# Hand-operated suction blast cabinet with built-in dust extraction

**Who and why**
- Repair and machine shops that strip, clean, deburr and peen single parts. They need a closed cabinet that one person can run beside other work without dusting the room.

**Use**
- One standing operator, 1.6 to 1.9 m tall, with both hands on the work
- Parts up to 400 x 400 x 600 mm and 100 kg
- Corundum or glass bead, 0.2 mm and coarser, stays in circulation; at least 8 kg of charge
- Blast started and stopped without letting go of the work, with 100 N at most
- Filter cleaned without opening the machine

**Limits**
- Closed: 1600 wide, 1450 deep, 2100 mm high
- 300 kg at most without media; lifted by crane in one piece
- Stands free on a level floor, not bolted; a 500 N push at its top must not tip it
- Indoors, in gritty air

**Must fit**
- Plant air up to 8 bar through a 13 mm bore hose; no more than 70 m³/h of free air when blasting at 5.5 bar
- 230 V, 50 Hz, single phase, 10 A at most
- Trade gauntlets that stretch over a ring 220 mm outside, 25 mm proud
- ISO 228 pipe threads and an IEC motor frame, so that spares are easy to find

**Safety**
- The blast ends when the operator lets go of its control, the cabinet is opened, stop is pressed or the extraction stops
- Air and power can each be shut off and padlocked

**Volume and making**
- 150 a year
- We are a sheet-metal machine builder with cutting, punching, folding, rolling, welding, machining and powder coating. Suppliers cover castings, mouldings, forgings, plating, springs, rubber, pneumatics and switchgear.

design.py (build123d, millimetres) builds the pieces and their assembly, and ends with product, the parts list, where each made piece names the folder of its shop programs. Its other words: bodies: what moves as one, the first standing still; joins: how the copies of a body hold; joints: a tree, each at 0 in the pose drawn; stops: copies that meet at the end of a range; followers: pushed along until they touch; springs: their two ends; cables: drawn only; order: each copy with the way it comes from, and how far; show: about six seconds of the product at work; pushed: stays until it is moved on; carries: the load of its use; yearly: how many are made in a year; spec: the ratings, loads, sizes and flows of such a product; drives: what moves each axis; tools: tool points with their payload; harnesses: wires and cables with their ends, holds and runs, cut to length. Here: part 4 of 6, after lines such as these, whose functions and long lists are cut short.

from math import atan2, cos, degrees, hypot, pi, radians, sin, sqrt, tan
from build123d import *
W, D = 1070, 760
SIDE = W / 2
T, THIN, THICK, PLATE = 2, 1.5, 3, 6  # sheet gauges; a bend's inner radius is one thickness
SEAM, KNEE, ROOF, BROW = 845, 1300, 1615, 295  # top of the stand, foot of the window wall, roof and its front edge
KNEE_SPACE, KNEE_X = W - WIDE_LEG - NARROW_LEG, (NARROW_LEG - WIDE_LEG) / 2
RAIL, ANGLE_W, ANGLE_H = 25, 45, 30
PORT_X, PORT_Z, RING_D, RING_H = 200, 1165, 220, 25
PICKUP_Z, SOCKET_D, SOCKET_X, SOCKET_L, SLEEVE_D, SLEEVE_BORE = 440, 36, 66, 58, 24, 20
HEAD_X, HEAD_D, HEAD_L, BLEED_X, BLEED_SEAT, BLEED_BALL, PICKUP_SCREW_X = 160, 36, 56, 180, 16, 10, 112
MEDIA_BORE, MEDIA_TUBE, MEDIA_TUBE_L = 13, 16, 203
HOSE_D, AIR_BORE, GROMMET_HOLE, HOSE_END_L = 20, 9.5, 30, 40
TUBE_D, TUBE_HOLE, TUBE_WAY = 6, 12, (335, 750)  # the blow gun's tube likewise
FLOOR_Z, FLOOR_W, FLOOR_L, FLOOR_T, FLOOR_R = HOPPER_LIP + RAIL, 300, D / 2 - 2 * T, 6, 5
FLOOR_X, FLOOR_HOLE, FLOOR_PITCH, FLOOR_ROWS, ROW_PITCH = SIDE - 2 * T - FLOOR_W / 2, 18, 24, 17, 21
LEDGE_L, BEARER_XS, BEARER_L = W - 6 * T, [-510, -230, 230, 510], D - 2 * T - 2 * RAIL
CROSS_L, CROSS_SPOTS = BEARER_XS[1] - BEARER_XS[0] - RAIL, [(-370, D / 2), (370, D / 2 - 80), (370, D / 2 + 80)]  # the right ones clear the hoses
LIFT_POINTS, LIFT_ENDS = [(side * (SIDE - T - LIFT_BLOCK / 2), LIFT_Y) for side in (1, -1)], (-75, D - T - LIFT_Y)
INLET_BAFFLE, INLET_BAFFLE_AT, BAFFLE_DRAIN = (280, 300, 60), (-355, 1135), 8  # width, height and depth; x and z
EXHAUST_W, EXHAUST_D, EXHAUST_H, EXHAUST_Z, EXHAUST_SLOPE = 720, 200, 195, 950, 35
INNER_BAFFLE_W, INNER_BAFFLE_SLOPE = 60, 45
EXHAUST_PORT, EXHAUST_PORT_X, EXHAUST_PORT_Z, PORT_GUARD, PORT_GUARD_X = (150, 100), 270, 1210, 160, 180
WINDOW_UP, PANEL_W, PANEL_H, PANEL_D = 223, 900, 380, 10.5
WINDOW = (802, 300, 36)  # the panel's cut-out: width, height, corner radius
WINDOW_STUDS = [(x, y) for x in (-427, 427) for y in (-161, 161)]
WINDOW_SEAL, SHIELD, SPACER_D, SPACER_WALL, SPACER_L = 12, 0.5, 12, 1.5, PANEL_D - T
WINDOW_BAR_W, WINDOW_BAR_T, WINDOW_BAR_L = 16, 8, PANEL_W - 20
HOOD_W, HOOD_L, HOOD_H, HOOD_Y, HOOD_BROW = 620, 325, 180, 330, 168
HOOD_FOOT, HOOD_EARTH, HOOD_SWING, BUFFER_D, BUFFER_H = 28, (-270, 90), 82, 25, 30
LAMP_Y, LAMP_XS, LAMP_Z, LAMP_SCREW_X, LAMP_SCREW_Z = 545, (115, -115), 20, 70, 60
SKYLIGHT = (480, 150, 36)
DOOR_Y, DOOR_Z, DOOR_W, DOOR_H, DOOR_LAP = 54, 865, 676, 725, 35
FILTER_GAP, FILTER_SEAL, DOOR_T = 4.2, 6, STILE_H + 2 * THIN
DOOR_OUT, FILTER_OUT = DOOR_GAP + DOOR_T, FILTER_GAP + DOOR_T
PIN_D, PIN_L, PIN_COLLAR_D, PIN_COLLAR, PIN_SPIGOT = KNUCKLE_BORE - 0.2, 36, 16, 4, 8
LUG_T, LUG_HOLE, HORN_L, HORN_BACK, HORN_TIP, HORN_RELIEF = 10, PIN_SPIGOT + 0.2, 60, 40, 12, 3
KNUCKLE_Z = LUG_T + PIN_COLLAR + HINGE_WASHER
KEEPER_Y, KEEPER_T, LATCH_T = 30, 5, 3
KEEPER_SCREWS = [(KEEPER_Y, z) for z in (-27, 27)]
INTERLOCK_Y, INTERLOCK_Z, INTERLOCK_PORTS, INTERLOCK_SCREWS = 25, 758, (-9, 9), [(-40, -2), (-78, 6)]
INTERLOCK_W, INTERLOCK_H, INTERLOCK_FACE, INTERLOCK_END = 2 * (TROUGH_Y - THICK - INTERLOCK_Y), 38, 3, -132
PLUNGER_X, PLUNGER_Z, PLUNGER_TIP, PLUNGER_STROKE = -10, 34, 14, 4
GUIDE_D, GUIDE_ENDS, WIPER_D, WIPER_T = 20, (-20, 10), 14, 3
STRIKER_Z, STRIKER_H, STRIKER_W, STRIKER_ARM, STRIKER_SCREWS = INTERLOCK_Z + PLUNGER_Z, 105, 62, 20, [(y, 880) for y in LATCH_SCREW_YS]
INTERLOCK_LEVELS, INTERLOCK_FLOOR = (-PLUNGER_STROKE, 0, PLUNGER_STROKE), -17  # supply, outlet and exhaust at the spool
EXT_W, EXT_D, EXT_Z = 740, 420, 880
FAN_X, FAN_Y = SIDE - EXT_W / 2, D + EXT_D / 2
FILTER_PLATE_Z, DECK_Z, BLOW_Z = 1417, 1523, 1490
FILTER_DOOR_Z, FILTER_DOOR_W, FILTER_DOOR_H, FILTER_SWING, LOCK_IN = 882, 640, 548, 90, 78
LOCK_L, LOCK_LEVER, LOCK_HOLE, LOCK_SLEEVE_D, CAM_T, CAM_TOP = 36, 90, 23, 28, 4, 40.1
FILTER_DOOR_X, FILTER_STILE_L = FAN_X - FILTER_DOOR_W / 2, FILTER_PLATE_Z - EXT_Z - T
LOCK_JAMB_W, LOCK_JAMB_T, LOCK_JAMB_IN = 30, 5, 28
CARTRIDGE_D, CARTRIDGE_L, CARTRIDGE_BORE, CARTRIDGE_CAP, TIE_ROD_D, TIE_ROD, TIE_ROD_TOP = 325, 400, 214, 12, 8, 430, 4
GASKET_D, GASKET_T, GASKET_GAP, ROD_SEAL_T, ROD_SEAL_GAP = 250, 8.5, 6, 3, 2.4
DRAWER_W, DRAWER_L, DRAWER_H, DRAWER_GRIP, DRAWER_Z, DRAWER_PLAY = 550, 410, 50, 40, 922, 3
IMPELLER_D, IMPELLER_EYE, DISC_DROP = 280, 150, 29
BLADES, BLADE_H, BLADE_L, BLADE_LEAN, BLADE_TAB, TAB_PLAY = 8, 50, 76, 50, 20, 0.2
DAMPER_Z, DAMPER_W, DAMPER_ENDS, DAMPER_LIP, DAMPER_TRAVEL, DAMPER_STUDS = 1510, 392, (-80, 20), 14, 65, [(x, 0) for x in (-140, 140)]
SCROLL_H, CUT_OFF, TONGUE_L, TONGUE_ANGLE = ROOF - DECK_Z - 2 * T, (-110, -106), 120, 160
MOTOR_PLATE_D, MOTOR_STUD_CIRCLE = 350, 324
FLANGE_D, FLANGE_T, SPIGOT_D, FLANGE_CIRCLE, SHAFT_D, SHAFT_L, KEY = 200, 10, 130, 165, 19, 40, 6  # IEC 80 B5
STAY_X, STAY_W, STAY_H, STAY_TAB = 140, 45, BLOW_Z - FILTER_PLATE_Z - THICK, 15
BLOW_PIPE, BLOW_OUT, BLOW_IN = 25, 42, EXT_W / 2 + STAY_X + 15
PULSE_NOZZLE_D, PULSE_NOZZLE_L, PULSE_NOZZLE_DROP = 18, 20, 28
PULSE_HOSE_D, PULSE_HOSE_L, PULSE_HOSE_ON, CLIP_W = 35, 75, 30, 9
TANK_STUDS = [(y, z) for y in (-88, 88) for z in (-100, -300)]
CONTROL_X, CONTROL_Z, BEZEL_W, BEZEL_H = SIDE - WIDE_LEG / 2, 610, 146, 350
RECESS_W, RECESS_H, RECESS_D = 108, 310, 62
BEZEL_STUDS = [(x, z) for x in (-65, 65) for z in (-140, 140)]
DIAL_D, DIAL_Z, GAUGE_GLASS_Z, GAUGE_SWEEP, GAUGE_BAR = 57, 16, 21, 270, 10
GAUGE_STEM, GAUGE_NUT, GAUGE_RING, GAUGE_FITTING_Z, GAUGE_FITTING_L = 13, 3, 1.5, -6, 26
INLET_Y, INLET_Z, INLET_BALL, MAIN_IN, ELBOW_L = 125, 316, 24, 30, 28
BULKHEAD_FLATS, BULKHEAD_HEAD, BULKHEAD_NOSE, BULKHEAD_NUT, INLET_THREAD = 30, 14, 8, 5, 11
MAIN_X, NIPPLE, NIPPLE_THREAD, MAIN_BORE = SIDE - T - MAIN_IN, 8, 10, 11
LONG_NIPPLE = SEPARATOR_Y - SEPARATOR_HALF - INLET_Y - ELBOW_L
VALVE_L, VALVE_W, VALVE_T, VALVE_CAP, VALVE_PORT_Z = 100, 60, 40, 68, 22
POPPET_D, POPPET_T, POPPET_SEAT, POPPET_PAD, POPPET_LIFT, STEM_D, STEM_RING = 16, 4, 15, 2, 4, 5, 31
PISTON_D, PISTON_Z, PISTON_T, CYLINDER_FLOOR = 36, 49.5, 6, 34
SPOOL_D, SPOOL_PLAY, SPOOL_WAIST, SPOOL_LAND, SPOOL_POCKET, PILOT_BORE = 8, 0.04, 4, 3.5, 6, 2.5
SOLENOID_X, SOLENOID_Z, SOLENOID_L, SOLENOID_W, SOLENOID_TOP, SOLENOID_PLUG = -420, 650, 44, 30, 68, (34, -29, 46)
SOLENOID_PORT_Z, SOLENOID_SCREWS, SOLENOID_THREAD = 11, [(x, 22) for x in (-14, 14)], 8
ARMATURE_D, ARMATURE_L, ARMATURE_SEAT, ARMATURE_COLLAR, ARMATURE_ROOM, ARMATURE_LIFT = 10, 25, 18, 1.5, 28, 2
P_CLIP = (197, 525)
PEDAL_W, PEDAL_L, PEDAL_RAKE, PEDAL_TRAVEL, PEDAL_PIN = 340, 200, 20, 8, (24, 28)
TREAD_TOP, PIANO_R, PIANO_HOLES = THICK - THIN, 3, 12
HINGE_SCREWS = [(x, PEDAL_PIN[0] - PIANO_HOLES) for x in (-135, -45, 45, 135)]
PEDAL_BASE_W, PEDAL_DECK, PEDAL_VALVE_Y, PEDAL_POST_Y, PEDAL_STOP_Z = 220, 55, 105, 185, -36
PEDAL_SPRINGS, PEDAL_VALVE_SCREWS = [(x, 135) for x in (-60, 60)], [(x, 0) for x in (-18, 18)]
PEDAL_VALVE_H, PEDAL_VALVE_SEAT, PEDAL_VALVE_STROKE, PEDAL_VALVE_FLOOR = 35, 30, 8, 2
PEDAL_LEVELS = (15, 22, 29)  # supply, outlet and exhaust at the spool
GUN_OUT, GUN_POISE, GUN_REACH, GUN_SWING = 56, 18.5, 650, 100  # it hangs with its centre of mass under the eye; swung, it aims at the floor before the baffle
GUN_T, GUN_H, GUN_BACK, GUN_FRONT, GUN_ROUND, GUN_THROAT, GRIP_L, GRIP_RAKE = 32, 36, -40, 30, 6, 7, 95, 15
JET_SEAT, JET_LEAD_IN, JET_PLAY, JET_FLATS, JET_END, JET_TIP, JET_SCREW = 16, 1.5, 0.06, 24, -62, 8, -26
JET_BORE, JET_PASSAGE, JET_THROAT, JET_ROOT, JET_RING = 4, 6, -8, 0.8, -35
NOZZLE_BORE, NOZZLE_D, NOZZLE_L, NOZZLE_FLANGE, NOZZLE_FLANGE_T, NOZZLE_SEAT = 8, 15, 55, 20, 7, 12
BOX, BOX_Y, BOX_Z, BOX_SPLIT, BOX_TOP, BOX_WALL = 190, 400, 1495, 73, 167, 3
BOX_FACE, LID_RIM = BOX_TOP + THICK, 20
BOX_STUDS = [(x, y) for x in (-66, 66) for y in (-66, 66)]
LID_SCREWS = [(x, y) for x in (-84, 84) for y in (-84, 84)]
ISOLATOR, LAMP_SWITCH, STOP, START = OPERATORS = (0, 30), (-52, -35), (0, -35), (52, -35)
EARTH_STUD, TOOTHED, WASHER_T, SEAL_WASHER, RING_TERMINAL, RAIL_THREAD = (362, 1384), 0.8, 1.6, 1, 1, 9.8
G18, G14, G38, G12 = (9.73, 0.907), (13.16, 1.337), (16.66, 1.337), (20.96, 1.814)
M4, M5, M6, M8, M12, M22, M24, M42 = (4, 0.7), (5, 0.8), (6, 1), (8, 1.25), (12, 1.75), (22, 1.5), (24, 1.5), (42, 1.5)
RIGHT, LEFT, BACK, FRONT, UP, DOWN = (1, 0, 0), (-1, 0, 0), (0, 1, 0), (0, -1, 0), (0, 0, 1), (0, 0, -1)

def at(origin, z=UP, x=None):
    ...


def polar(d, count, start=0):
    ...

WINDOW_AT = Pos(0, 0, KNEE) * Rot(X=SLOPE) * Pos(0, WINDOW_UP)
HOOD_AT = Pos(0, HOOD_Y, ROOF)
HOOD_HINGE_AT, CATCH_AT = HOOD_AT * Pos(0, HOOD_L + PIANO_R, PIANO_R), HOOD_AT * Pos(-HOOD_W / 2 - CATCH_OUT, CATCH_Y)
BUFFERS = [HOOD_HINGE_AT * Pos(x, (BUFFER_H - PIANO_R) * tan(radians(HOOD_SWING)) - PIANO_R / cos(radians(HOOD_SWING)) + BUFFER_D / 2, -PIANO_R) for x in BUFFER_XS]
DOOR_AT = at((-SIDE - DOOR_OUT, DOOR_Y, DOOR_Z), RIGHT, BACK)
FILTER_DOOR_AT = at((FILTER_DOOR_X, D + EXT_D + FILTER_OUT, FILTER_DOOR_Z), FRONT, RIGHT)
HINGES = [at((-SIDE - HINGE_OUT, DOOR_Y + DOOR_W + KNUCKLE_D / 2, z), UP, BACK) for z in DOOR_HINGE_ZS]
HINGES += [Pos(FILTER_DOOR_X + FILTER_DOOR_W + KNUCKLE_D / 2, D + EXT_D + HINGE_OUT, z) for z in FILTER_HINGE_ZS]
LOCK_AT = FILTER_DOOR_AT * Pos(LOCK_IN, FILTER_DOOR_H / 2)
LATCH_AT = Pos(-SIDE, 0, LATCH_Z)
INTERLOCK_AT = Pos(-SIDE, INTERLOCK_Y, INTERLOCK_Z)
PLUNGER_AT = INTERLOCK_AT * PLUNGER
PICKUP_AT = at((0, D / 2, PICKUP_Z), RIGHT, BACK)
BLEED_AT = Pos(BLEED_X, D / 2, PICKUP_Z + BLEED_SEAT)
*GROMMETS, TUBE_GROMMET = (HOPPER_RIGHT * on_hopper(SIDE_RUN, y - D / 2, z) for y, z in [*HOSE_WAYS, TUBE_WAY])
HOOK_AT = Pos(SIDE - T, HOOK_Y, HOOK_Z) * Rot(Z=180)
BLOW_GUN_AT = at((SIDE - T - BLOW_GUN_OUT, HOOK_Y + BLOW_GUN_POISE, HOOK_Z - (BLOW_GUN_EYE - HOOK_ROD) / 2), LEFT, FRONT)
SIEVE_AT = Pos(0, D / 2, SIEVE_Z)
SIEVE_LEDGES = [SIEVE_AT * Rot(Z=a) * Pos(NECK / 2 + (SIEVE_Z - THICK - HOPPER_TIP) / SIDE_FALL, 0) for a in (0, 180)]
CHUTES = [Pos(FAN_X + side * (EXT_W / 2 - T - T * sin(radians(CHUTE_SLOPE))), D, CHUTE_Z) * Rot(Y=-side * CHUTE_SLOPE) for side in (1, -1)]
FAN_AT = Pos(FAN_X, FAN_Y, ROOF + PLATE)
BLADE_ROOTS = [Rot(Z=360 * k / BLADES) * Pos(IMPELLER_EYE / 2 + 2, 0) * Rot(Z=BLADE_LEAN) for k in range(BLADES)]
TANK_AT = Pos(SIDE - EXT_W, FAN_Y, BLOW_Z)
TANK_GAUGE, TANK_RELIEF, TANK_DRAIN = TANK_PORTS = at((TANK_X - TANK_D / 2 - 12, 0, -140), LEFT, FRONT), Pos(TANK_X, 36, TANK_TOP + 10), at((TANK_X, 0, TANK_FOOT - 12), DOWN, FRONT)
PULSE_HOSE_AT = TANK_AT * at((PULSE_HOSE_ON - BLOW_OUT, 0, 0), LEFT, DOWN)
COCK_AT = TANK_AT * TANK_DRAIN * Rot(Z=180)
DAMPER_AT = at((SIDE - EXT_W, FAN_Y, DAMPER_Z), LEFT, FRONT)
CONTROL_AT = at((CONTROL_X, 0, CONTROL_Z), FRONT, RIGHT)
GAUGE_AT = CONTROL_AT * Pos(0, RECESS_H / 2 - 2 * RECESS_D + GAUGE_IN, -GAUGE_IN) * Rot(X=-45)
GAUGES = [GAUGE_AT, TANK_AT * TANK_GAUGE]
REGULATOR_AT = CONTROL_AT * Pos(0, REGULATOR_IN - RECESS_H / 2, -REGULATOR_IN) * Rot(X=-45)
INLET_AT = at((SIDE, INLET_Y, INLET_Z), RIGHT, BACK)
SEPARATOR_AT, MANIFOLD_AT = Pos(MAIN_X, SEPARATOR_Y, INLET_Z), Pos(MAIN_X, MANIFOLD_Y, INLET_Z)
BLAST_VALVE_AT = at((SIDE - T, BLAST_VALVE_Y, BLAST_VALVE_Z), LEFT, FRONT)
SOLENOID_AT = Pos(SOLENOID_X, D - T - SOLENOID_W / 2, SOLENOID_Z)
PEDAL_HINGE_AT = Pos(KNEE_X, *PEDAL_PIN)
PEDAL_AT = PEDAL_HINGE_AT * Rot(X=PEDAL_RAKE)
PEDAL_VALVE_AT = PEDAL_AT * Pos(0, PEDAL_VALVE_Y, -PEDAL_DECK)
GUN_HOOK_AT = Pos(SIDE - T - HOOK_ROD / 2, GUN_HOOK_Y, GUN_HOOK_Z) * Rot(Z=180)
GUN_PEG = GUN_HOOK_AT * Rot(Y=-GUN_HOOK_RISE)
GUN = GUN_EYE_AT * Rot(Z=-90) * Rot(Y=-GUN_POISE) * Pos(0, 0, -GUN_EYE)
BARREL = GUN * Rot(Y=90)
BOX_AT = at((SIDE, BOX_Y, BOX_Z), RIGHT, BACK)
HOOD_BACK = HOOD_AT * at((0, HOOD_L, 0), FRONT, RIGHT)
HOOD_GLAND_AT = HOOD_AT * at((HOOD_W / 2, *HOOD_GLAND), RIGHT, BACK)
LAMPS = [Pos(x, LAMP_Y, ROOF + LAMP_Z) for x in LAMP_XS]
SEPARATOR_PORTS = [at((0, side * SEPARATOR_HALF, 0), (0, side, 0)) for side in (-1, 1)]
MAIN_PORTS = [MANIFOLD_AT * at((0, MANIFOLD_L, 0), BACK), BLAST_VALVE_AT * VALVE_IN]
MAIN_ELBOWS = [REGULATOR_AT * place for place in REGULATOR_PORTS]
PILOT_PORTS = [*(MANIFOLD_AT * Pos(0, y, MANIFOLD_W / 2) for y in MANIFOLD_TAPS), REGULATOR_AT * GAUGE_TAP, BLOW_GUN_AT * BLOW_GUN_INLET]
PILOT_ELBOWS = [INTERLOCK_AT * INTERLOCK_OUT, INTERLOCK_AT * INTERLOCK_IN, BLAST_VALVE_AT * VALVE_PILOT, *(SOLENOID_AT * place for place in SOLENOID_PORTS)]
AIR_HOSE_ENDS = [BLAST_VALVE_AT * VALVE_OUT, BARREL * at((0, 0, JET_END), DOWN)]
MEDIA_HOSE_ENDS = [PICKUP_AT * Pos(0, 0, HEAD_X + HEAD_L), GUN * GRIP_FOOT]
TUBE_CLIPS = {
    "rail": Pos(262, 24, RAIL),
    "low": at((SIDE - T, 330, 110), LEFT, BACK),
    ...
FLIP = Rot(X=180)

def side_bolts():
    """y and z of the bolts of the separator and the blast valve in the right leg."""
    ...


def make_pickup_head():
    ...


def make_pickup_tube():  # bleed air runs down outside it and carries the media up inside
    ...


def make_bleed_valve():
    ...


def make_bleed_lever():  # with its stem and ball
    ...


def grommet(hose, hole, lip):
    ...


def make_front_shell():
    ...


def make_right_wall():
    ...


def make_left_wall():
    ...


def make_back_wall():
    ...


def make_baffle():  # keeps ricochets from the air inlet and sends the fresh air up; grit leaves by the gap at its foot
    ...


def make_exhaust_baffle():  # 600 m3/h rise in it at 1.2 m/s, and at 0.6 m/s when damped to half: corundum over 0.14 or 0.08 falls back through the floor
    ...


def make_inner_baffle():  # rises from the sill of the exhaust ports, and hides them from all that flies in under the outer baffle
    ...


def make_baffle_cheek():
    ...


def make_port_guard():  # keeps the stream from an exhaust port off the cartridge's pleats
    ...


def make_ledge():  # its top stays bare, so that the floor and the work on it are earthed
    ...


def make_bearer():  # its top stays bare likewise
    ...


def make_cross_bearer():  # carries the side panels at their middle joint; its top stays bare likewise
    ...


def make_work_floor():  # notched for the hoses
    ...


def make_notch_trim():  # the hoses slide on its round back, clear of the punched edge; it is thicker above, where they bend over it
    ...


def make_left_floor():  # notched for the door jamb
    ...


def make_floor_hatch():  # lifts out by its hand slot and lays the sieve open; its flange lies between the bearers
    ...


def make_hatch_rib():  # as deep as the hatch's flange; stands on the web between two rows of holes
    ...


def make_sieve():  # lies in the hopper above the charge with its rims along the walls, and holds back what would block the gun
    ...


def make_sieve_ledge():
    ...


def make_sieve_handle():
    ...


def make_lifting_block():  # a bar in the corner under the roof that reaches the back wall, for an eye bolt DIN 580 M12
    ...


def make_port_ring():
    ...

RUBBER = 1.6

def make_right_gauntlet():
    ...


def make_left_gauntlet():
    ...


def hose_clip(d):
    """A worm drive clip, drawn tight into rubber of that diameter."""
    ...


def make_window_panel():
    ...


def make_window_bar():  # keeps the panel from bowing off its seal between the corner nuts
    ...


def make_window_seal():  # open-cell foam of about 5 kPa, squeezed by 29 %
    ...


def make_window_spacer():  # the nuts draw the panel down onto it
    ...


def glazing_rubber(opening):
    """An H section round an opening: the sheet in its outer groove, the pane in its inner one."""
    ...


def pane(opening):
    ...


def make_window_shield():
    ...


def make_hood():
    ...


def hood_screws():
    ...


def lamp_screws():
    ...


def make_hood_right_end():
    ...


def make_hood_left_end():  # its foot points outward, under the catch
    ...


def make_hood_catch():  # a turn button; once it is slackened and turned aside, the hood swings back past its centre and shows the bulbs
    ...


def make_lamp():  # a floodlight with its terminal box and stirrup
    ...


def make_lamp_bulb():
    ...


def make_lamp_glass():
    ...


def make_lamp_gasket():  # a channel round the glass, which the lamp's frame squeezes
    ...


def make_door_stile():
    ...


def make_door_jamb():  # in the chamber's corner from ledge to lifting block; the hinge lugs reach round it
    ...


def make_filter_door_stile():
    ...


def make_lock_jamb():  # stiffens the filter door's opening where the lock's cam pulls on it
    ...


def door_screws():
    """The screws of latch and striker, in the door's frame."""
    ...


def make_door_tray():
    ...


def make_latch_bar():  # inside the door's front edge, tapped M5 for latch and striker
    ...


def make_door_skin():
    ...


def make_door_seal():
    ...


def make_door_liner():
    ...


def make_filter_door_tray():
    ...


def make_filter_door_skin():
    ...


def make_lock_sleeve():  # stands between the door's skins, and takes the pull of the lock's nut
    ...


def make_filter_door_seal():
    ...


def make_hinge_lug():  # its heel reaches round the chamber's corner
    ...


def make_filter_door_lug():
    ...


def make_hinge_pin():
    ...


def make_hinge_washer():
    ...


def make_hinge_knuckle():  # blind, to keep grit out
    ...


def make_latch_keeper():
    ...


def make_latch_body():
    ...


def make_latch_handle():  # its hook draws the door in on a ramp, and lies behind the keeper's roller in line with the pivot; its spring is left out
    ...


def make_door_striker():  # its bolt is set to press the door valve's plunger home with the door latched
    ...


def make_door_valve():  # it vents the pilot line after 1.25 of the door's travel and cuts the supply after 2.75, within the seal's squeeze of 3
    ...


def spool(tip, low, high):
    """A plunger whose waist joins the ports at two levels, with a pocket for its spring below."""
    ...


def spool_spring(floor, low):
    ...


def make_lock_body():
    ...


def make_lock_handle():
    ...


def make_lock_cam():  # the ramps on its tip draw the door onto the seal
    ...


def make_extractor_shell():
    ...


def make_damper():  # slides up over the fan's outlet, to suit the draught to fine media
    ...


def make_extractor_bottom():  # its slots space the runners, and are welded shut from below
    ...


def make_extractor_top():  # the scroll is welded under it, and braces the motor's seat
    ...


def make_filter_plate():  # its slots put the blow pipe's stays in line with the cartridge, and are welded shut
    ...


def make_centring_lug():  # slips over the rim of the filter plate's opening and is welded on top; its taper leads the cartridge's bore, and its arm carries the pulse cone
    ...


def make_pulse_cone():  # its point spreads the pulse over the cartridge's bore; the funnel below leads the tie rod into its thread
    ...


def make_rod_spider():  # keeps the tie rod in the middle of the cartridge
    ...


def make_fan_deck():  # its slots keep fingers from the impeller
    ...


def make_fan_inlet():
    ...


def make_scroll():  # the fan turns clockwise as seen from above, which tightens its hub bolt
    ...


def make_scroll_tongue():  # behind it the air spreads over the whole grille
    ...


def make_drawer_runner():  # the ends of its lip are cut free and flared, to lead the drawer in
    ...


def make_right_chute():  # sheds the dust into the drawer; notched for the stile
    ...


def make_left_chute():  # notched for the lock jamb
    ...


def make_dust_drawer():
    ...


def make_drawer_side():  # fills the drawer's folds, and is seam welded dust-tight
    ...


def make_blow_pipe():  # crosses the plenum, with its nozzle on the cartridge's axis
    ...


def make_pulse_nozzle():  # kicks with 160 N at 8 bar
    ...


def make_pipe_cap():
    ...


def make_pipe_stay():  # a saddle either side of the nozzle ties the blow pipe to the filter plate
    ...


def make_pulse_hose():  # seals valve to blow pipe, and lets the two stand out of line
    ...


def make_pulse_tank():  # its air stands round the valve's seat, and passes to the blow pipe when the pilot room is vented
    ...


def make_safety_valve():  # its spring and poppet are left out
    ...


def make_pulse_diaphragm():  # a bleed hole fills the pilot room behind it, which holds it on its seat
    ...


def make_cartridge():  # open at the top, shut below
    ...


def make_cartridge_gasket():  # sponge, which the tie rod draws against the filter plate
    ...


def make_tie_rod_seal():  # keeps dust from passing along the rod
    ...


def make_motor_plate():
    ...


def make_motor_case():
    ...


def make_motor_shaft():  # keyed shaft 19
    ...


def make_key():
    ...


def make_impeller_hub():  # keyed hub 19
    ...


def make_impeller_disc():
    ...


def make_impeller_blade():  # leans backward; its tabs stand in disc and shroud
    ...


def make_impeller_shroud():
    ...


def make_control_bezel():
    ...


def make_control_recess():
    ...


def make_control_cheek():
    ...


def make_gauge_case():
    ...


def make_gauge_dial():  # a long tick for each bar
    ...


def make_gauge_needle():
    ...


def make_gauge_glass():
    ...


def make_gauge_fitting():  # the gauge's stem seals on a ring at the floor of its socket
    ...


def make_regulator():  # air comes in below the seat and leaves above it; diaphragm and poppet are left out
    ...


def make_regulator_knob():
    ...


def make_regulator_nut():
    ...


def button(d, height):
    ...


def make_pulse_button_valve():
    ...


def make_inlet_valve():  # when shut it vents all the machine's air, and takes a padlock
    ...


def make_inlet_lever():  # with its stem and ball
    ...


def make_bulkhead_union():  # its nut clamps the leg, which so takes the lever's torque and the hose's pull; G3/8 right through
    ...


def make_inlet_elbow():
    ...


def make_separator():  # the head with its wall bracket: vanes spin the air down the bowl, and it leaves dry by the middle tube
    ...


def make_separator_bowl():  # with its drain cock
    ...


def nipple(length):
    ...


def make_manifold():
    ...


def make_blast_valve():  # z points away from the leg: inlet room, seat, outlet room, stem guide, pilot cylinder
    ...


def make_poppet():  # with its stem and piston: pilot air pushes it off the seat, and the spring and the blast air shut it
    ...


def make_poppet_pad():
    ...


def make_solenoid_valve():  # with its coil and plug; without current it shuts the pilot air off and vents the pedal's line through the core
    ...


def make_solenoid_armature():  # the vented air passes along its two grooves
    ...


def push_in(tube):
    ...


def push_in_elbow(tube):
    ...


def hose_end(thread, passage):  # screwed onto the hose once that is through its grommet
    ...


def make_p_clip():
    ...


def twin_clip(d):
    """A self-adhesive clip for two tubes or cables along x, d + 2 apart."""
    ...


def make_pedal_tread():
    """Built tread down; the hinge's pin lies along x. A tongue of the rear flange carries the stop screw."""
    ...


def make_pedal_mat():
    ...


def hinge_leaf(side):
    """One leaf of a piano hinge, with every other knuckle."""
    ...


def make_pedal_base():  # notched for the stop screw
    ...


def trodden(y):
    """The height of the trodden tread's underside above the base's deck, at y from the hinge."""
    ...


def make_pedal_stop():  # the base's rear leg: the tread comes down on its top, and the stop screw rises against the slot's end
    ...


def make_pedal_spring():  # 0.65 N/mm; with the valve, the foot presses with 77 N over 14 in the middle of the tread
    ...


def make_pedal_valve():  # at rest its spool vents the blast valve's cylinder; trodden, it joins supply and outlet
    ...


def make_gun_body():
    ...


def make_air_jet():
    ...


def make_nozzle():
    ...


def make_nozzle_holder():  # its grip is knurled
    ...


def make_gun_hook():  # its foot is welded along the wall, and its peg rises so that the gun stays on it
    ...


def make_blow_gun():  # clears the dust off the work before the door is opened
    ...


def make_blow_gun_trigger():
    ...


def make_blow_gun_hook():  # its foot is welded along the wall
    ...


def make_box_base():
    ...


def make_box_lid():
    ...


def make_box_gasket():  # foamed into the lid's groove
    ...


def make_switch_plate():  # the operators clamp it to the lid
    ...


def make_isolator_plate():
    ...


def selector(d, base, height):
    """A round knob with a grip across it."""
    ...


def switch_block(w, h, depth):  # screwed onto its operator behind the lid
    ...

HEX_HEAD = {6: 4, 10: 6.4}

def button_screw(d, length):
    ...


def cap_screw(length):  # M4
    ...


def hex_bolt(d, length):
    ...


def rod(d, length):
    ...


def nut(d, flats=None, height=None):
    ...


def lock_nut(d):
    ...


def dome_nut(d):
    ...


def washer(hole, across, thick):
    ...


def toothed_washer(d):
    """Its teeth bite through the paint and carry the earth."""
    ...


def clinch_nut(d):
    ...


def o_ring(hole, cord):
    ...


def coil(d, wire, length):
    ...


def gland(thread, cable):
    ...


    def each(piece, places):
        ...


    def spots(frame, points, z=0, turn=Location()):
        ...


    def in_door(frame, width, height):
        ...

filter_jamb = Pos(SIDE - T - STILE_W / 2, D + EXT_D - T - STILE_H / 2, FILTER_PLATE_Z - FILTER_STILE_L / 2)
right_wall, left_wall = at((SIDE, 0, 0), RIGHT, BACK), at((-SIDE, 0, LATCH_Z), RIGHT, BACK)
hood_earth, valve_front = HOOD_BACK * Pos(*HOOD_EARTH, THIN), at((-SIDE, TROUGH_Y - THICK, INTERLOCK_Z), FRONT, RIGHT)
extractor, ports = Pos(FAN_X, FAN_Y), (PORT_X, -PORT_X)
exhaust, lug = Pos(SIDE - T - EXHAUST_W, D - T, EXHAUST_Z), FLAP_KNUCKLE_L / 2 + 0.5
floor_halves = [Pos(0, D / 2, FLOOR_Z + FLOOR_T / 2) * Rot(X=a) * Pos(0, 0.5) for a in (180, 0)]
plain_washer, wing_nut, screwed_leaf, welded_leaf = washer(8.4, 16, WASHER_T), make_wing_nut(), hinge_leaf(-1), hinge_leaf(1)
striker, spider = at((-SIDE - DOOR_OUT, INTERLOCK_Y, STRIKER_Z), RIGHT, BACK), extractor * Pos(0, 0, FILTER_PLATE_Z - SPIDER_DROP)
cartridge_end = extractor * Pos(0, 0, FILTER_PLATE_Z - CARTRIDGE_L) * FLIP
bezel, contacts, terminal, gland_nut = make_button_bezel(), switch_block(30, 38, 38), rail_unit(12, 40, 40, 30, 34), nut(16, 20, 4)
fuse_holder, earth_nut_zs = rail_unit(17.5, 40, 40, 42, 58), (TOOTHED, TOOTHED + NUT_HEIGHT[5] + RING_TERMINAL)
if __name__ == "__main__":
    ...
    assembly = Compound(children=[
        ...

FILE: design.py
        PICKUP_AT * Pos(0, 0, HEAD_X) * make_pickup_head(),  # Pickup head-1
        PICKUP_AT * Pos(0, 0, -6) * make_pickup_tube(),  # Pickup tube-1
        at((PICKUP_SCREW_X, D / 2, PICKUP_Z - SLEEVE_D / 2 + 0.05 - 6), DOWN) * rod(6, -6),  # Pickup set screw-1
        BLEED_AT * make_bleed_valve(),  # Bleed valve-1
        BLEED_AT * make_bleed_lever(),  # Bleed lever-1
        *each(grommet(HOSE_D, GROMMET_HOLE, 3), GROMMETS),  # Hose grommet
        TUBE_GROMMET * grommet(TUBE_D, TUBE_HOLE, 2),  # Tube grommet-1

        Pos(0, 0, SEAM) * make_front_shell(),  # Front shell-1
        at((SIDE - T, 0, SEAM), RIGHT, BACK) * make_right_wall(),  # Right wall-1
        at((-SIDE, 0, SEAM), RIGHT, BACK) * make_left_wall(),  # Left wall-1
        at((0, D, SEAM), FRONT, RIGHT) * make_back_wall(),  # Back wall-1
        at((INLET_BAFFLE_AT[0], D - T - INLET_BAFFLE[2], INLET_BAFFLE_AT[1]), BACK, LEFT) * make_baffle(),  # Baffle-1
        exhaust * make_exhaust_baffle(),  # Exhaust baffle-1
        exhaust * Pos(0, 0, EXHAUST_PORT_Z - EXHAUST_PORT[1] / 2 - T - EXHAUST_Z) * Rot(X=-INNER_BAFFLE_SLOPE) * make_inner_baffle(),  # Inner baffle-1
        exhaust * make_baffle_cheek(),  # Baffle cheek-1
        *each(make_port_guard(), [Pos(FAN_X + side * PORT_GUARD_X, D, EXHAUST_PORT_Z) for side in (1, -1)]),  # Port guard
        *each(make_ledge(), [Pos(0, y, FLOOR_Z - RAIL / 2) for y in (T + RAIL / 2, D - T - RAIL / 2)]),  # Ledge
        *each(make_bearer(), [Pos(x, D / 2, FLOOR_Z - RAIL / 2) for x in BEARER_XS]),  # Bearer
        *each(make_cross_bearer(), [Pos(x, y, FLOOR_Z - RAIL / 2) for x, y in CROSS_SPOTS]),  # Cross bearer
        *each(make_work_floor(), [Pos(FLOOR_X, 0) * half for half in floor_halves]),  # Work floor
        *each(make_notch_trim(), [Pos(FLOOR_X, D / 2, FLOOR_Z + FLOOR_T / 2) * Rot(Z=a) * Pos(0, 0.5) for a in (180, 0)]),  # Notch trim
        *each(make_left_floor(), [Pos(-FLOOR_X, 0) * half for half in floor_halves]),  # Left floor
        *each(make_floor_hatch(), [Pos(0, D / 2, FLOOR_Z) * Rot(Z=a) * Pos(0, 0.5) for a in (180, 0)]),  # Floor hatch
        *each(make_hatch_rib(), [Pos(0, D / 2, FLOOR_Z) * Rot(Z=a) * Pos(0, 0.5) for a in (180, 0)]),  # Hatch rib
        *each(make_sieve_ledge(), SIEVE_LEDGES),  # Sieve ledge
        SIEVE_AT * make_sieve(),  # Sieve-1
        SIEVE_AT * make_sieve_handle(),  # Sieve handle-1
        *each(make_lifting_block(), spots(Location(), LIFT_POINTS, ROOF - T)),  # Lifting block
        *each(make_port_ring(), [at((x, 0, PORT_Z), FRONT, DOWN) for x in ports]),  # Port ring
        Pos(PORT_X, 0, PORT_Z) * make_right_gauntlet(),  # Right gauntlet-1
        Pos(-PORT_X, 0, PORT_Z) * make_left_gauntlet(),  # Left gauntlet-1
        *each(hose_clip(RING_D + 2 * RUBBER), [at((x, -7, PORT_Z), FRONT, RIGHT) for x in ports]),  # Gauntlet clip

        WINDOW_AT * Pos(0, 0, PANEL_D) * FLIP * make_window_panel(),  # Window panel-1
        *each(make_window_bar(), [WINDOW_AT * Pos(0, side * (PANEL_H / 2 - 2 * T - WINDOW_BAR_W / 2), SPACER_L - WINDOW_BAR_T / 2) for side in (1, -1)]),  # Window bar
        WINDOW_AT * Pos(0, 0, (PANEL_D - T) / 2) * make_window_seal(),  # Window seal-1
        WINDOW_AT * Pos(0, 0, PANEL_D - T / 2) * glazing_rubber(WINDOW),  # Window rubber-1
        WINDOW_AT * Pos(0, 0, PANEL_D - T / 2) * pane(WINDOW),  # Window pane-1
        WINDOW_AT * Pos(0, 0, -T) * FLIP * make_window_shield(),  # Window shield-1
        *each(rod(8, 22), spots(WINDOW_AT, WINDOW_STUDS, -T)),  # Window stud
        *each(make_window_spacer(), spots(WINDOW_AT, WINDOW_STUDS)),  # Window spacer
        *each(plain_washer, spots(WINDOW_AT, WINDOW_STUDS, PANEL_D)),  # Window washer
        *each(dome_nut(8), spots(WINDOW_AT, WINDOW_STUDS, PANEL_D + WASHER_T)),  # Window nut
        Pos(0, LAMP_Y, ROOF - T / 2) * glazing_rubber(SKYLIGHT),  # Lamp rubber-1
        Pos(0, LAMP_Y, ROOF - T / 2) * pane(SKYLIGHT),  # Lamp pane-1
        HOOD_AT * make_hood(),  # Hood-1
        HOOD_AT * Pos(HOOD_W / 2, 0) * make_hood_right_end(),  # Hood right end-1
        HOOD_AT * Pos(THIN - HOOD_W / 2, 0) * make_hood_left_end(),  # Hood left end-1
        HOOD_HINGE_AT * welded_leaf,  # Roof leaf-1
        HOOD_HINGE_AT * Rot(X=-90) * screwed_leaf,  # Hood leaf-1
        *each(clinch_nut(4), spots(HOOD_BACK, hood_screws(), THIN)),  # Hood clinch nut
        *each(button_screw(4, 8), spots(HOOD_BACK, hood_screws(), -THIN, FLIP)),  # Hood screw

        *each(rod(BUFFER_D, BUFFER_H), BUFFERS),  # Hood buffer
        CATCH_AT * Pos(0, 0, -T) * rod(6, 15),  # Catch stud-1
        CATCH_AT * washer(6.4, 12, WASHER_T),  # Catch washer-1
        CATCH_AT * Pos(0, 0, WASHER_T) * make_hood_catch(),  # Hood catch-1
        CATCH_AT * Pos(0, 0, WASHER_T + THICK) * lock_nut(6),  # Catch nut-1
        *each(make_lamp(), LAMPS),  # Lamp
        *each(make_lamp_bulb(), LAMPS),  # Lamp bulb
        *each(make_lamp_glass(), LAMPS),  # Lamp glass
        *each(make_lamp_gasket(), LAMPS),  # Lamp gasket
        *each(button_screw(5, 12), spots(HOOD_BACK, lamp_screws(), 0, FLIP)),  # Lamp screw
        *each(toothed_washer(5), spots(HOOD_BACK, lamp_screws(), THIN + T)),  # Lamp washer
        *each(nut(5), spots(HOOD_BACK, lamp_screws(), THIN + T + TOOTHED)),  # Lamp nut
        hood_earth * Pos(0, 0, -THIN) * rod(5, 15),  # Hood earth stud-1
        hood_earth * toothed_washer(5),  # Hood earth washer-1
        *each(nut(5), [hood_earth * Pos(0, 0, z) for z in earth_nut_zs]),  # Hood earth nut
        HOOD_GLAND_AT * gland(16, 8),  # Hood gland-1
        HOOD_GLAND_AT * Pos(0, 0, -THIN) * FLIP * gland_nut,  # Hood gland nut-1

        DOOR_AT * make_door_tray(),  # Door tray-1
        in_door(DOOR_AT, DOOR_W, DOOR_H) * make_door_stile(),  # Door stile-1
        Pos(T - SIDE + RAIL / 2, D - T - RAIL / 2, FLOOR_Z) * make_door_jamb(),  # Door jamb-1
        DOOR_AT * Pos(0, 0, DOOR_T - THIN) * make_door_skin(),  # Door skin-1
        DOOR_AT * Pos(0, 0, DOOR_T) * make_door_seal(),  # Door seal-1
        DOOR_AT * Pos(0, 0, DOOR_T) * make_door_liner(),  # Door liner-1
        DOOR_AT * Pos(0, 0, THIN) * make_latch_bar(),  # Latch bar-1
        *each(make_hinge_lug(), HINGES[:2]),  # Hinge lug
        *each(make_filter_door_lug(), HINGES[2:]),  # Filter door lug
        *each(make_hinge_pin(), HINGES),  # Hinge pin
        *each(make_hinge_washer(), [hinge * Pos(0, 0, LUG_T + PIN_COLLAR) for hinge in HINGES]),  # Hinge washer
        *each(make_hinge_knuckle(), [hinge * Pos(0, 0, KNUCKLE_Z) for hinge in HINGES]),  # Hinge knuckle
        LATCH_AT * make_latch_body(),  # Latch body-1
        LATCH_AT * make_latch_handle(),  # Latch handle-1
        *each(button_screw(5, 10), spots(DOOR_AT, door_screws()[:4], -LATCH_T, FLIP)),  # Latch screw
        LATCH_AT * make_latch_keeper(),  # Latch keeper-1
        *each(clinch_nut(5), spots(left_wall, KEEPER_SCREWS, T)),  # Keeper clinch nut
        *each(button_screw(5, 12), spots(left_wall, KEEPER_SCREWS, -KEEPER_T, FLIP)),  # Keeper screw
        Pos(-SIDE - DOOR_OUT, 0, STRIKER_Z) * make_door_striker(),  # Door striker-1
        *each(button_screw(5, 10), spots(DOOR_AT, door_screws()[4:], -THICK, FLIP)),  # Striker screw
        PLUNGER_AT * Pos(0, 0, PLUNGER_TIP + HEX_HEAD[6]) * FLIP * hex_bolt(6, 20),  # Striker bolt-1
        *each(nut(6), [striker, striker * Pos(0, 0, -THICK) * FLIP]),  # Striker nut
        INTERLOCK_AT * make_door_valve(),  # Door valve-1
        PLUNGER_AT * spool(PLUNGER_TIP, *INTERLOCK_LEVELS[:2]),  # Door valve plunger-1
        PLUNGER_AT * Pos(0, 0, GUIDE_ENDS[1] - WIPER_T) * washer(SPOOL_D, WIPER_D, WIPER_T),  # Door valve wiper-1
        PLUNGER_AT * Pos(0, 0, INTERLOCK_FLOOR) * spool_spring(INTERLOCK_FLOOR, INTERLOCK_LEVELS[0]),  # Door valve spring-1
        *each(cap_screw(35), spots(valve_front, INTERLOCK_SCREWS, INTERLOCK_W)),  # Door valve screw
        *each(lock_nut(4), spots(valve_front, INTERLOCK_SCREWS, -THICK, FLIP)),  # Door valve nut

        extractor * Pos(0, 0, EXT_Z) * make_extractor_shell(),  # Extractor shell-1
        extractor * Pos(0, 0, EXT_Z) * make_extractor_bottom(),  # Extractor bottom-1
        extractor * Pos(0, 0, ROOF - T) * make_extractor_top(),  # Extractor top-1
        extractor * Pos(0, 0, FILTER_PLATE_Z) * make_filter_plate(),  # Filter plate-1
        *each(make_centring_lug(), [extractor * Pos(0, 0, FILTER_PLATE_Z) * Rot(Z=a) for a in range(45, 360, 90)]),  # Centring lug
        extractor * Pos(0, 0, FILTER_PLATE_Z) * make_pulse_cone(),  # Pulse cone-1
        extractor * Pos(0, 0, DECK_Z) * make_fan_deck(),  # Fan deck-1
        extractor * Pos(0, 0, DECK_Z + T) * make_fan_inlet(),  # Fan inlet-1
        extractor * Pos(0, 0, DECK_Z + T) * make_scroll(),  # Scroll-1
        extractor * Pos(*CUT_OFF, DECK_Z + T) * Pos(*polar(2 * T, 1, 225)[0]) * Rot(Z=TONGUE_ANGLE) * make_scroll_tongue(),  # Scroll tongue-1
        *each(make_drawer_runner(), [Pos(FAN_X, FAN_Y, EXT_Z + T) * Rot(Z=a) * Pos(DRAWER_W / 2, 0) for a in (0, 180)]),  # Drawer runner
        CHUTES[0] * make_right_chute(),  # Right chute-1
        CHUTES[1] * make_left_chute(),  # Left chute-1
        Pos(FAN_X, FAN_Y, DRAWER_Z) * make_dust_drawer(),  # Dust drawer-1
        *each(make_drawer_side(), [extractor * Pos(side * (DRAWER_W - THIN) / 2, 0, DRAWER_Z) for side in (1, -1)]),  # Drawer side
        extractor * Pos(0, 0, FILTER_PLATE_Z) * make_cartridge(),  # Cartridge-1
        extractor * Pos(0, 0, FILTER_PLATE_Z - GASKET_GAP) * make_cartridge_gasket(),  # Cartridge gasket-1
        extractor * Pos(0, 0, FILTER_PLATE_Z + TIE_ROD_TOP) * rod(TIE_ROD_D, -TIE_ROD),  # Tie rod-1
        cartridge_end * Pos(0, 0, (ROD_SEAL_GAP - ROD_SEAL_T) / 2) * make_tie_rod_seal(),  # Tie rod seal-1
        cartridge_end * Pos(0, 0, ROD_SEAL_GAP) * plain_washer,  # Cartridge washer-1
        cartridge_end * Pos(0, 0, ROD_SEAL_GAP + WASHER_T) * wing_nut,  # Cartridge wing nut-1
        spider * make_rod_spider(),  # Rod spider-1
        spider * Pos(0, 0, PLATE) * nut(8),  # Spider nut-1
        DAMPER_AT * make_damper(),  # Damper-1
        *each(rod(8, 22), spots(DAMPER_AT, DAMPER_STUDS, -T)),  # Damper stud
        *each(plain_washer, spots(DAMPER_AT, DAMPER_STUDS, T)),  # Damper washer
        *each(wing_nut, spots(DAMPER_AT, DAMPER_STUDS, T + WASHER_T)),  # Damper wing nut
        TANK_AT * make_blow_pipe(),  # Blow pipe-1
        extractor * Pos(0, 0, BLOW_Z - PULSE_NOZZLE_DROP) * make_pulse_nozzle(),  # Pulse nozzle-1
        TANK_AT * at((BLOW_IN, 0, 0), RIGHT) * make_pipe_cap(),  # Pipe cap-1
        *each(make_pipe_stay(), [extractor * at((x, 0, BLOW_Z), RIGHT, BACK) for x in (STAY_X, -STAY_X)]),  # Pipe stay
        PULSE_HOSE_AT * make_pulse_hose(),  # Pulse hose-1
        *each(hose_clip(PULSE_HOSE_D), [PULSE_HOSE_AT * Pos(0, 0, z - CLIP_W / 2) for z in (PULSE_HOSE_ON / 2, PULSE_HOSE_L - PULSE_HOSE_ON / 2)]),  # Pulse hose clip
        TANK_AT * make_pulse_tank(),  # Pulse tank-1
        TANK_AT * make_pulse_diaphragm(),  # Pulse diaphragm-1
        TANK_AT * TANK_RELIEF * make_safety_valve(),  # Safety valve-1
        COCK_AT * make_bleed_valve(),  # Drain cock-1
        COCK_AT * Pos(0, 0, BLEED_BALL) * Rot(Y=-90) * Pos(0, 0, -BLEED_BALL) * make_bleed_lever(),  # Drain cock lever-1
        *each(rod(6, 15), [TANK_AT * at((T, y, z), LEFT) for y, z in TANK_STUDS]),  # Tank stud
        *each(lock_nut(6), [TANK_AT * at((-THICK, y, z), LEFT) for y, z in TANK_STUDS]),  # Tank nut
        FILTER_DOOR_AT * make_filter_door_tray(),  # Filter door tray-1
        *each(make_filter_door_stile(), [in_door(FILTER_DOOR_AT, FILTER_DOOR_W, FILTER_DOOR_H), filter_jamb]),  # Filter door stile
        Pos(FILTER_DOOR_X + LOCK_JAMB_IN, D + EXT_D - T, EXT_Z + T) * make_lock_jamb(),  # Lock jamb-1
        FILTER_DOOR_AT * Pos(0, 0, DOOR_T - THIN) * make_filter_door_skin(),  # Filter door skin-1
        FILTER_DOOR_AT * Pos(0, 0, DOOR_T) * make_filter_door_seal(),  # Filter door seal-1
        LOCK_AT * Pos(0, 0, THIN) * make_lock_sleeve(),  # Lock sleeve-1
        LOCK_AT * make_lock_body(),  # Lock body-1
        LOCK_AT * make_lock_handle(),  # Lock handle-1
        LOCK_AT * Pos(0, 0, DOOR_T) * nut(22, 27, 5),  # Lock nut-1
        LOCK_AT * make_lock_cam(),  # Lock cam-1
        LOCK_AT * Pos(0, 0, CAM_TOP) * button_screw(5, 10),  # Lock screw-1

        FAN_AT * make_motor_plate(),  # Motor plate-1
        *each(rod(6, 18), spots(extractor, polar(MOTOR_STUD_CIRCLE, 6, 30), ROOF - T)),  # Motor plate stud
        *each(toothed_washer(6), spots(FAN_AT, polar(MOTOR_STUD_CIRCLE, 6, 30))),  # Motor plate washer
        *each(lock_nut(6), spots(FAN_AT, polar(MOTOR_STUD_CIRCLE, 6, 30), TOOTHED)),  # Motor plate nut
        FAN_AT * make_motor_case(),  # Motor case-1
        FAN_AT * make_motor_shaft(),  # Motor shaft-1
        *each(hex_bolt(10, 30), spots(FAN_AT, polar(FLANGE_CIRCLE, 4, 45), -PLATE, FLIP)),  # Flange bolt
        *each(toothed_washer(10), spots(FAN_AT, polar(FLANGE_CIRCLE, 4, 45), FLANGE_T)),  # Flange washer
        *each(lock_nut(10), spots(FAN_AT, polar(FLANGE_CIRCLE, 4, 45), FLANGE_T + TOOTHED)),  # Flange nut
        FAN_AT * make_key(),  # Key-1
        FAN_AT * make_impeller_hub(),  # Impeller hub-1
        FAN_AT * Pos(0, 0, -DISC_DROP) * make_impeller_disc(),  # Impeller disc-1
        *each(make_impeller_blade(), [FAN_AT * root * Pos(0, 0, -DISC_DROP - BLADE_H) * Rot(X=90) for root in BLADE_ROOTS]),  # Impeller blade
        FAN_AT * Pos(0, 0, -DISC_DROP - BLADE_H - T) * make_impeller_shroud(),  # Impeller shroud-1
        FAN_AT * FLIP * Pos(0, 0, SHAFT_L + 1) * washer(6.4, 30, 3),  # Hub washer-1
        FAN_AT * FLIP * Pos(0, 0, SHAFT_L + 4) * hex_bolt(6, 20),  # Hub bolt-1

        CONTROL_AT * make_control_bezel(),  # Control bezel-1
        Pos(CONTROL_X, 0, CONTROL_Z) * make_control_recess(),  # Control recess-1
        *each(make_control_cheek(), [at((CONTROL_X + x, 0, CONTROL_Z), RIGHT, BACK) for x in (RECESS_W / 2, -RECESS_W / 2 - T)]),  # Control cheek
        *each(rod(5, 12), spots(CONTROL_AT, BEZEL_STUDS, THICK, FLIP)),  # Bezel stud
        *each(lock_nut(5), spots(CONTROL_AT, BEZEL_STUDS, -T, FLIP)),  # Bezel nut
        *each(make_gauge_case(), GAUGES),  # Gauge case
        *each(make_gauge_dial(), [gauge * Pos(0, 0, DIAL_Z) for gauge in GAUGES]),  # Gauge dial
        *each(make_gauge_needle(), [gauge * Pos(0, 0, DIAL_Z + 1.1) * Rot(Z=90 + GAUGE_SWEEP / 2) for gauge in GAUGES]),  # Gauge needle
        *each(make_gauge_glass(), [gauge * Pos(0, 0, GAUGE_GLASS_Z) for gauge in GAUGES]),  # Gauge glass
        GAUGE_AT * Pos(0, 0, -T) * FLIP * nut(G14[0], 19, GAUGE_NUT),  # Gauge nut-1
        GAUGE_AT * Pos(0, 0, -GAUGE_STEM) * FLIP * washer(5, 11, GAUGE_RING),  # Gauge washer-1
        GAUGE_AT * Pos(0, 0, GAUGE_FITTING_Z) * FLIP * make_gauge_fitting(),  # Gauge fitting-1
        REGULATOR_AT * make_regulator(),  # Regulator-1
        REGULATOR_AT * make_regulator_knob(),  # Regulator knob-1
        REGULATOR_AT * make_regulator_nut(),  # Regulator nut-1
        CONTROL_AT * bezel,  # Pulse bezel-1
        CONTROL_AT * button(34, 24),  # Pulse button-1
        CONTROL_AT * Pos(0, 0, -T) * make_pulse_button_valve(),  # Pulse button valve-1
        INLET_AT * make_bulkhead_union(),  # Bulkhead union-1
        INLET_AT * nut(M24[0], BULKHEAD_FLATS, BULKHEAD_NUT),  # Bulkhead nut-1
        INLET_AT * make_inlet_valve(),  # Inlet valve-1
        INLET_AT * Pos(0, 0, INLET_BALL) * make_inlet_lever(),  # Inlet lever-1
        INLET_AT * Pos(0, 0, -T) * FLIP * make_inlet_elbow(),  # Inlet elbow-1
        SEPARATOR_AT * make_separator(),  # Separator-1
        SEPARATOR_AT * make_separator_bowl(),  # Separator bowl-1
        *each(button_screw(6, 12), spots(right_wall, side_bolts()[:2])),  # Separator screw
        *each(lock_nut(6), spots(right_wall, side_bolts()[:2], -2 * T, FLIP)),  # Separator nut
        SEPARATOR_AT * SEPARATOR_PORTS[0] * nipple(LONG_NIPPLE),  # Long nipple-1
        SEPARATOR_AT * SEPARATOR_PORTS[1] * nipple(NIPPLE),  # Nipple-1
        MANIFOLD_AT * make_manifold(),  # Manifold-1
        BLAST_VALVE_AT * make_blast_valve(),  # Blast valve-1
        BLAST_VALVE_AT * make_poppet(),  # Poppet-1
        BLAST_VALVE_AT * Pos(0, 0, POPPET_SEAT - POPPET_PAD) * make_poppet_pad(),  # Poppet pad-1
        BLAST_VALVE_AT * Pos(0, 0, STEM_RING) * o_ring(STEM_D - 0.2, 1.5),  # Stem ring-1
        BLAST_VALVE_AT * Pos(0, 0, PISTON_Z + PISTON_T / 2) * o_ring(PISTON_D - 3.6, 2),  # Piston ring-1
        BLAST_VALVE_AT * Pos(0, 0, CYLINDER_FLOOR) * coil(18, 1.6, PISTON_Z - CYLINDER_FLOOR),  # Poppet spring-1
        *each(button_screw(6, 50), spots(right_wall, side_bolts()[2:])),  # Blast valve screw
        *each(lock_nut(6), spots(right_wall, side_bolts()[2:], -T - VALVE_T, FLIP)),  # Blast valve nut
        SOLENOID_AT * make_solenoid_valve(),  # Solenoid valve-1
        SOLENOID_AT * Pos(0, 0, ARMATURE_SEAT) * make_solenoid_armature(),  # Solenoid armature-1
        SOLENOID_AT * Pos(0, 0, ARMATURE_SEAT + ARMATURE_COLLAR) * coil(12.5, 0.7, ARMATURE_ROOM - ARMATURE_SEAT - ARMATURE_COLLAR),  # Armature spring-1
        *each(button_screw(4, 8), [at((SOLENOID_X + x, D, SOLENOID_Z + z), BACK) for x, z in SOLENOID_SCREWS]),  # Solenoid screw
        *each(push_in(12), MAIN_PORTS),  # Main fitting
        *each(push_in_elbow(12), MAIN_ELBOWS),  # Main elbow
        *each(push_in(6), PILOT_PORTS),  # Pilot fitting
        *each(push_in_elbow(6), PILOT_ELBOWS),  # Pilot elbow
        *each(hose_end(G38[0], AIR_BORE), AIR_HOSE_ENDS),  # Air hose end
        *each(hose_end(G12[0], MEDIA_BORE), MEDIA_HOSE_ENDS),  # Media hose end
        at((SIDE - T, *P_CLIP), LEFT, FRONT) * make_p_clip(),  # P clip-1
        at((SIDE - 2 * T, *P_CLIP), LEFT) * button_screw(6, 10),  # P clip screw-1
        at((SIDE, *P_CLIP), RIGHT) * dome_nut(6),  # P clip nut-1
        *each(twin_clip(6), TUBE_CLIPS.values()),  # Tube clip

        PEDAL_AT * Pos(0, 0, TREAD_TOP) * Rot(Y=180) * make_pedal_tread(),  # Pedal tread-1
        PEDAL_AT * Pos(0, 0, TREAD_TOP) * make_pedal_mat(),  # Pedal mat-1
        PEDAL_HINGE_AT * hinge_leaf(-1),  # Rail leaf-1
        PEDAL_AT * hinge_leaf(1),  # Tread leaf-1
        *each(button_screw(4, 12), spots(Pos(KNEE_X, 0), HINGE_SCREWS, RAIL + THIN)),  # Pedal hinge screw
        Pos(KNEE_X, 0) * make_pedal_base(),  # Pedal base-1
        PEDAL_AT * at((0, PEDAL_POST_Y, -PEDAL_DECK), FRONT, RIGHT) * make_pedal_stop(),  # Pedal stop-1
        PEDAL_AT * at((0, PEDAL_L - THICK, PEDAL_STOP_Z), FRONT) * clinch_nut(6),  # Tread clinch nut-1
        PEDAL_AT * at((0, PEDAL_L, PEDAL_STOP_Z), BACK) * button_screw(6, 20),  # Pedal stop screw-1
        *each(make_pedal_spring(), spots(PEDAL_AT, PEDAL_SPRINGS, -PEDAL_DECK)),  # Pedal spring
        *each(rod(10, 20), spots(PEDAL_AT, PEDAL_SPRINGS, -PEDAL_DECK - THICK)),  # Base stud
        *each(rod(10, 15), spots(PEDAL_AT, PEDAL_SPRINGS, TREAD_TOP, FLIP)),  # Tread stud
        PEDAL_VALVE_AT * make_pedal_valve(),  # Pedal valve-1
        PEDAL_VALVE_AT * spool(trodden(PEDAL_VALVE_Y) + PEDAL_LEVELS[1] - PEDAL_LEVELS[0], *PEDAL_LEVELS[1:]),  # Pedal valve plunger-1
        PEDAL_VALVE_AT * Pos(0, 0, PEDAL_VALVE_FLOOR) * spool_spring(PEDAL_VALVE_FLOOR, PEDAL_LEVELS[1]),  # Pedal valve spring-1
        *each(cap_screw(35), spots(PEDAL_VALVE_AT, PEDAL_VALVE_SCREWS, PEDAL_VALVE_SEAT)),  # Pedal valve screw
        *each(clinch_nut(4), spots(PEDAL_VALVE_AT, PEDAL_VALVE_SCREWS, -THICK, FLIP)),  # Pedal valve nut

        GUN * make_gun_body(),  # Gun body-1
        BARREL * make_air_jet(),  # Air jet-1
        BARREL * Pos(0, 0, JET_RING) * o_ring(12, 2),  # Jet O-ring-1
        GUN * Pos(JET_SCREW, 0, 17) * rod(6, -10),  # Jet set screw-1
        BARREL * Pos(0, 0, NOZZLE_SEAT) * make_nozzle(),  # Nozzle-1
        BARREL * Pos(0, 0, NOZZLE_SEAT + NOZZLE_FLANGE_T) * make_nozzle_holder(),  # Nozzle holder-1
        GUN_HOOK_AT * make_gun_hook(),  # Gun hook-1
        GUN_PEG * at((GUN_OUT - GUN_T / 2, 0, 0), LEFT) * plain_washer,  # Hook collar-1
        HOOK_AT * make_blow_gun_hook(),  # Blow gun hook-1
        BLOW_GUN_AT * make_blow_gun(),  # Blow gun-1
        BLOW_GUN_AT * make_blow_gun_trigger(),  # Blow gun trigger-1

        BOX_AT * make_box_base(),  # Box base-1
        *each(rod(5, 18), spots(BOX_AT, BOX_STUDS, -T)),  # Box stud
        *each(washer(M5[0], 12, SEAL_WASHER), spots(BOX_AT, BOX_STUDS, 2 * BOX_WALL)),  # Box washer

        *each(lock_nut(5), spots(BOX_AT, BOX_STUDS, 2 * BOX_WALL + SEAL_WASHER)),  # Box nut
        BOX_AT * Pos(0, 0, BOX_SPLIT) * make_box_lid(),  # Box lid-1
        BOX_AT * Pos(0, 0, BOX_SPLIT) * make_box_gasket(),  # Box gasket-1
        *each(cap_screw(30), spots(BOX_AT, LID_SCREWS, BOX_SPLIT + LID_RIM)),  # Lid screw
        BOX_AT * Pos(0, 0, BOX_TOP) * make_switch_plate(),  # Switch plate-1
        BOX_AT * Pos(*ISOLATOR, BOX_FACE) * make_isolator_plate(),  # Isolator plate-1
        BOX_AT * Pos(*ISOLATOR, BOX_FACE) * selector(42, 8.1, 38),  # Isolator knob-1
        BOX_AT * Pos(*ISOLATOR, BOX_TOP - BOX_WALL) * switch_block(48, 52, 48),  # Isolator-1
        BOX_AT * Pos(*LAMP_SWITCH, BOX_FACE) * bezel,  # Lamp switch bezel-1
        BOX_AT * Pos(*LAMP_SWITCH, BOX_FACE) * selector(26, 10.1, 27),  # Lamp switch knob-1
        BOX_AT * Pos(*STOP, BOX_FACE) * bezel,  # Stop bezel-1
        BOX_AT * Pos(*STOP, BOX_FACE) * button(38, 41),  # Stop button-1
        BOX_AT * Pos(*START, BOX_FACE) * bezel,  # Start bezel-1
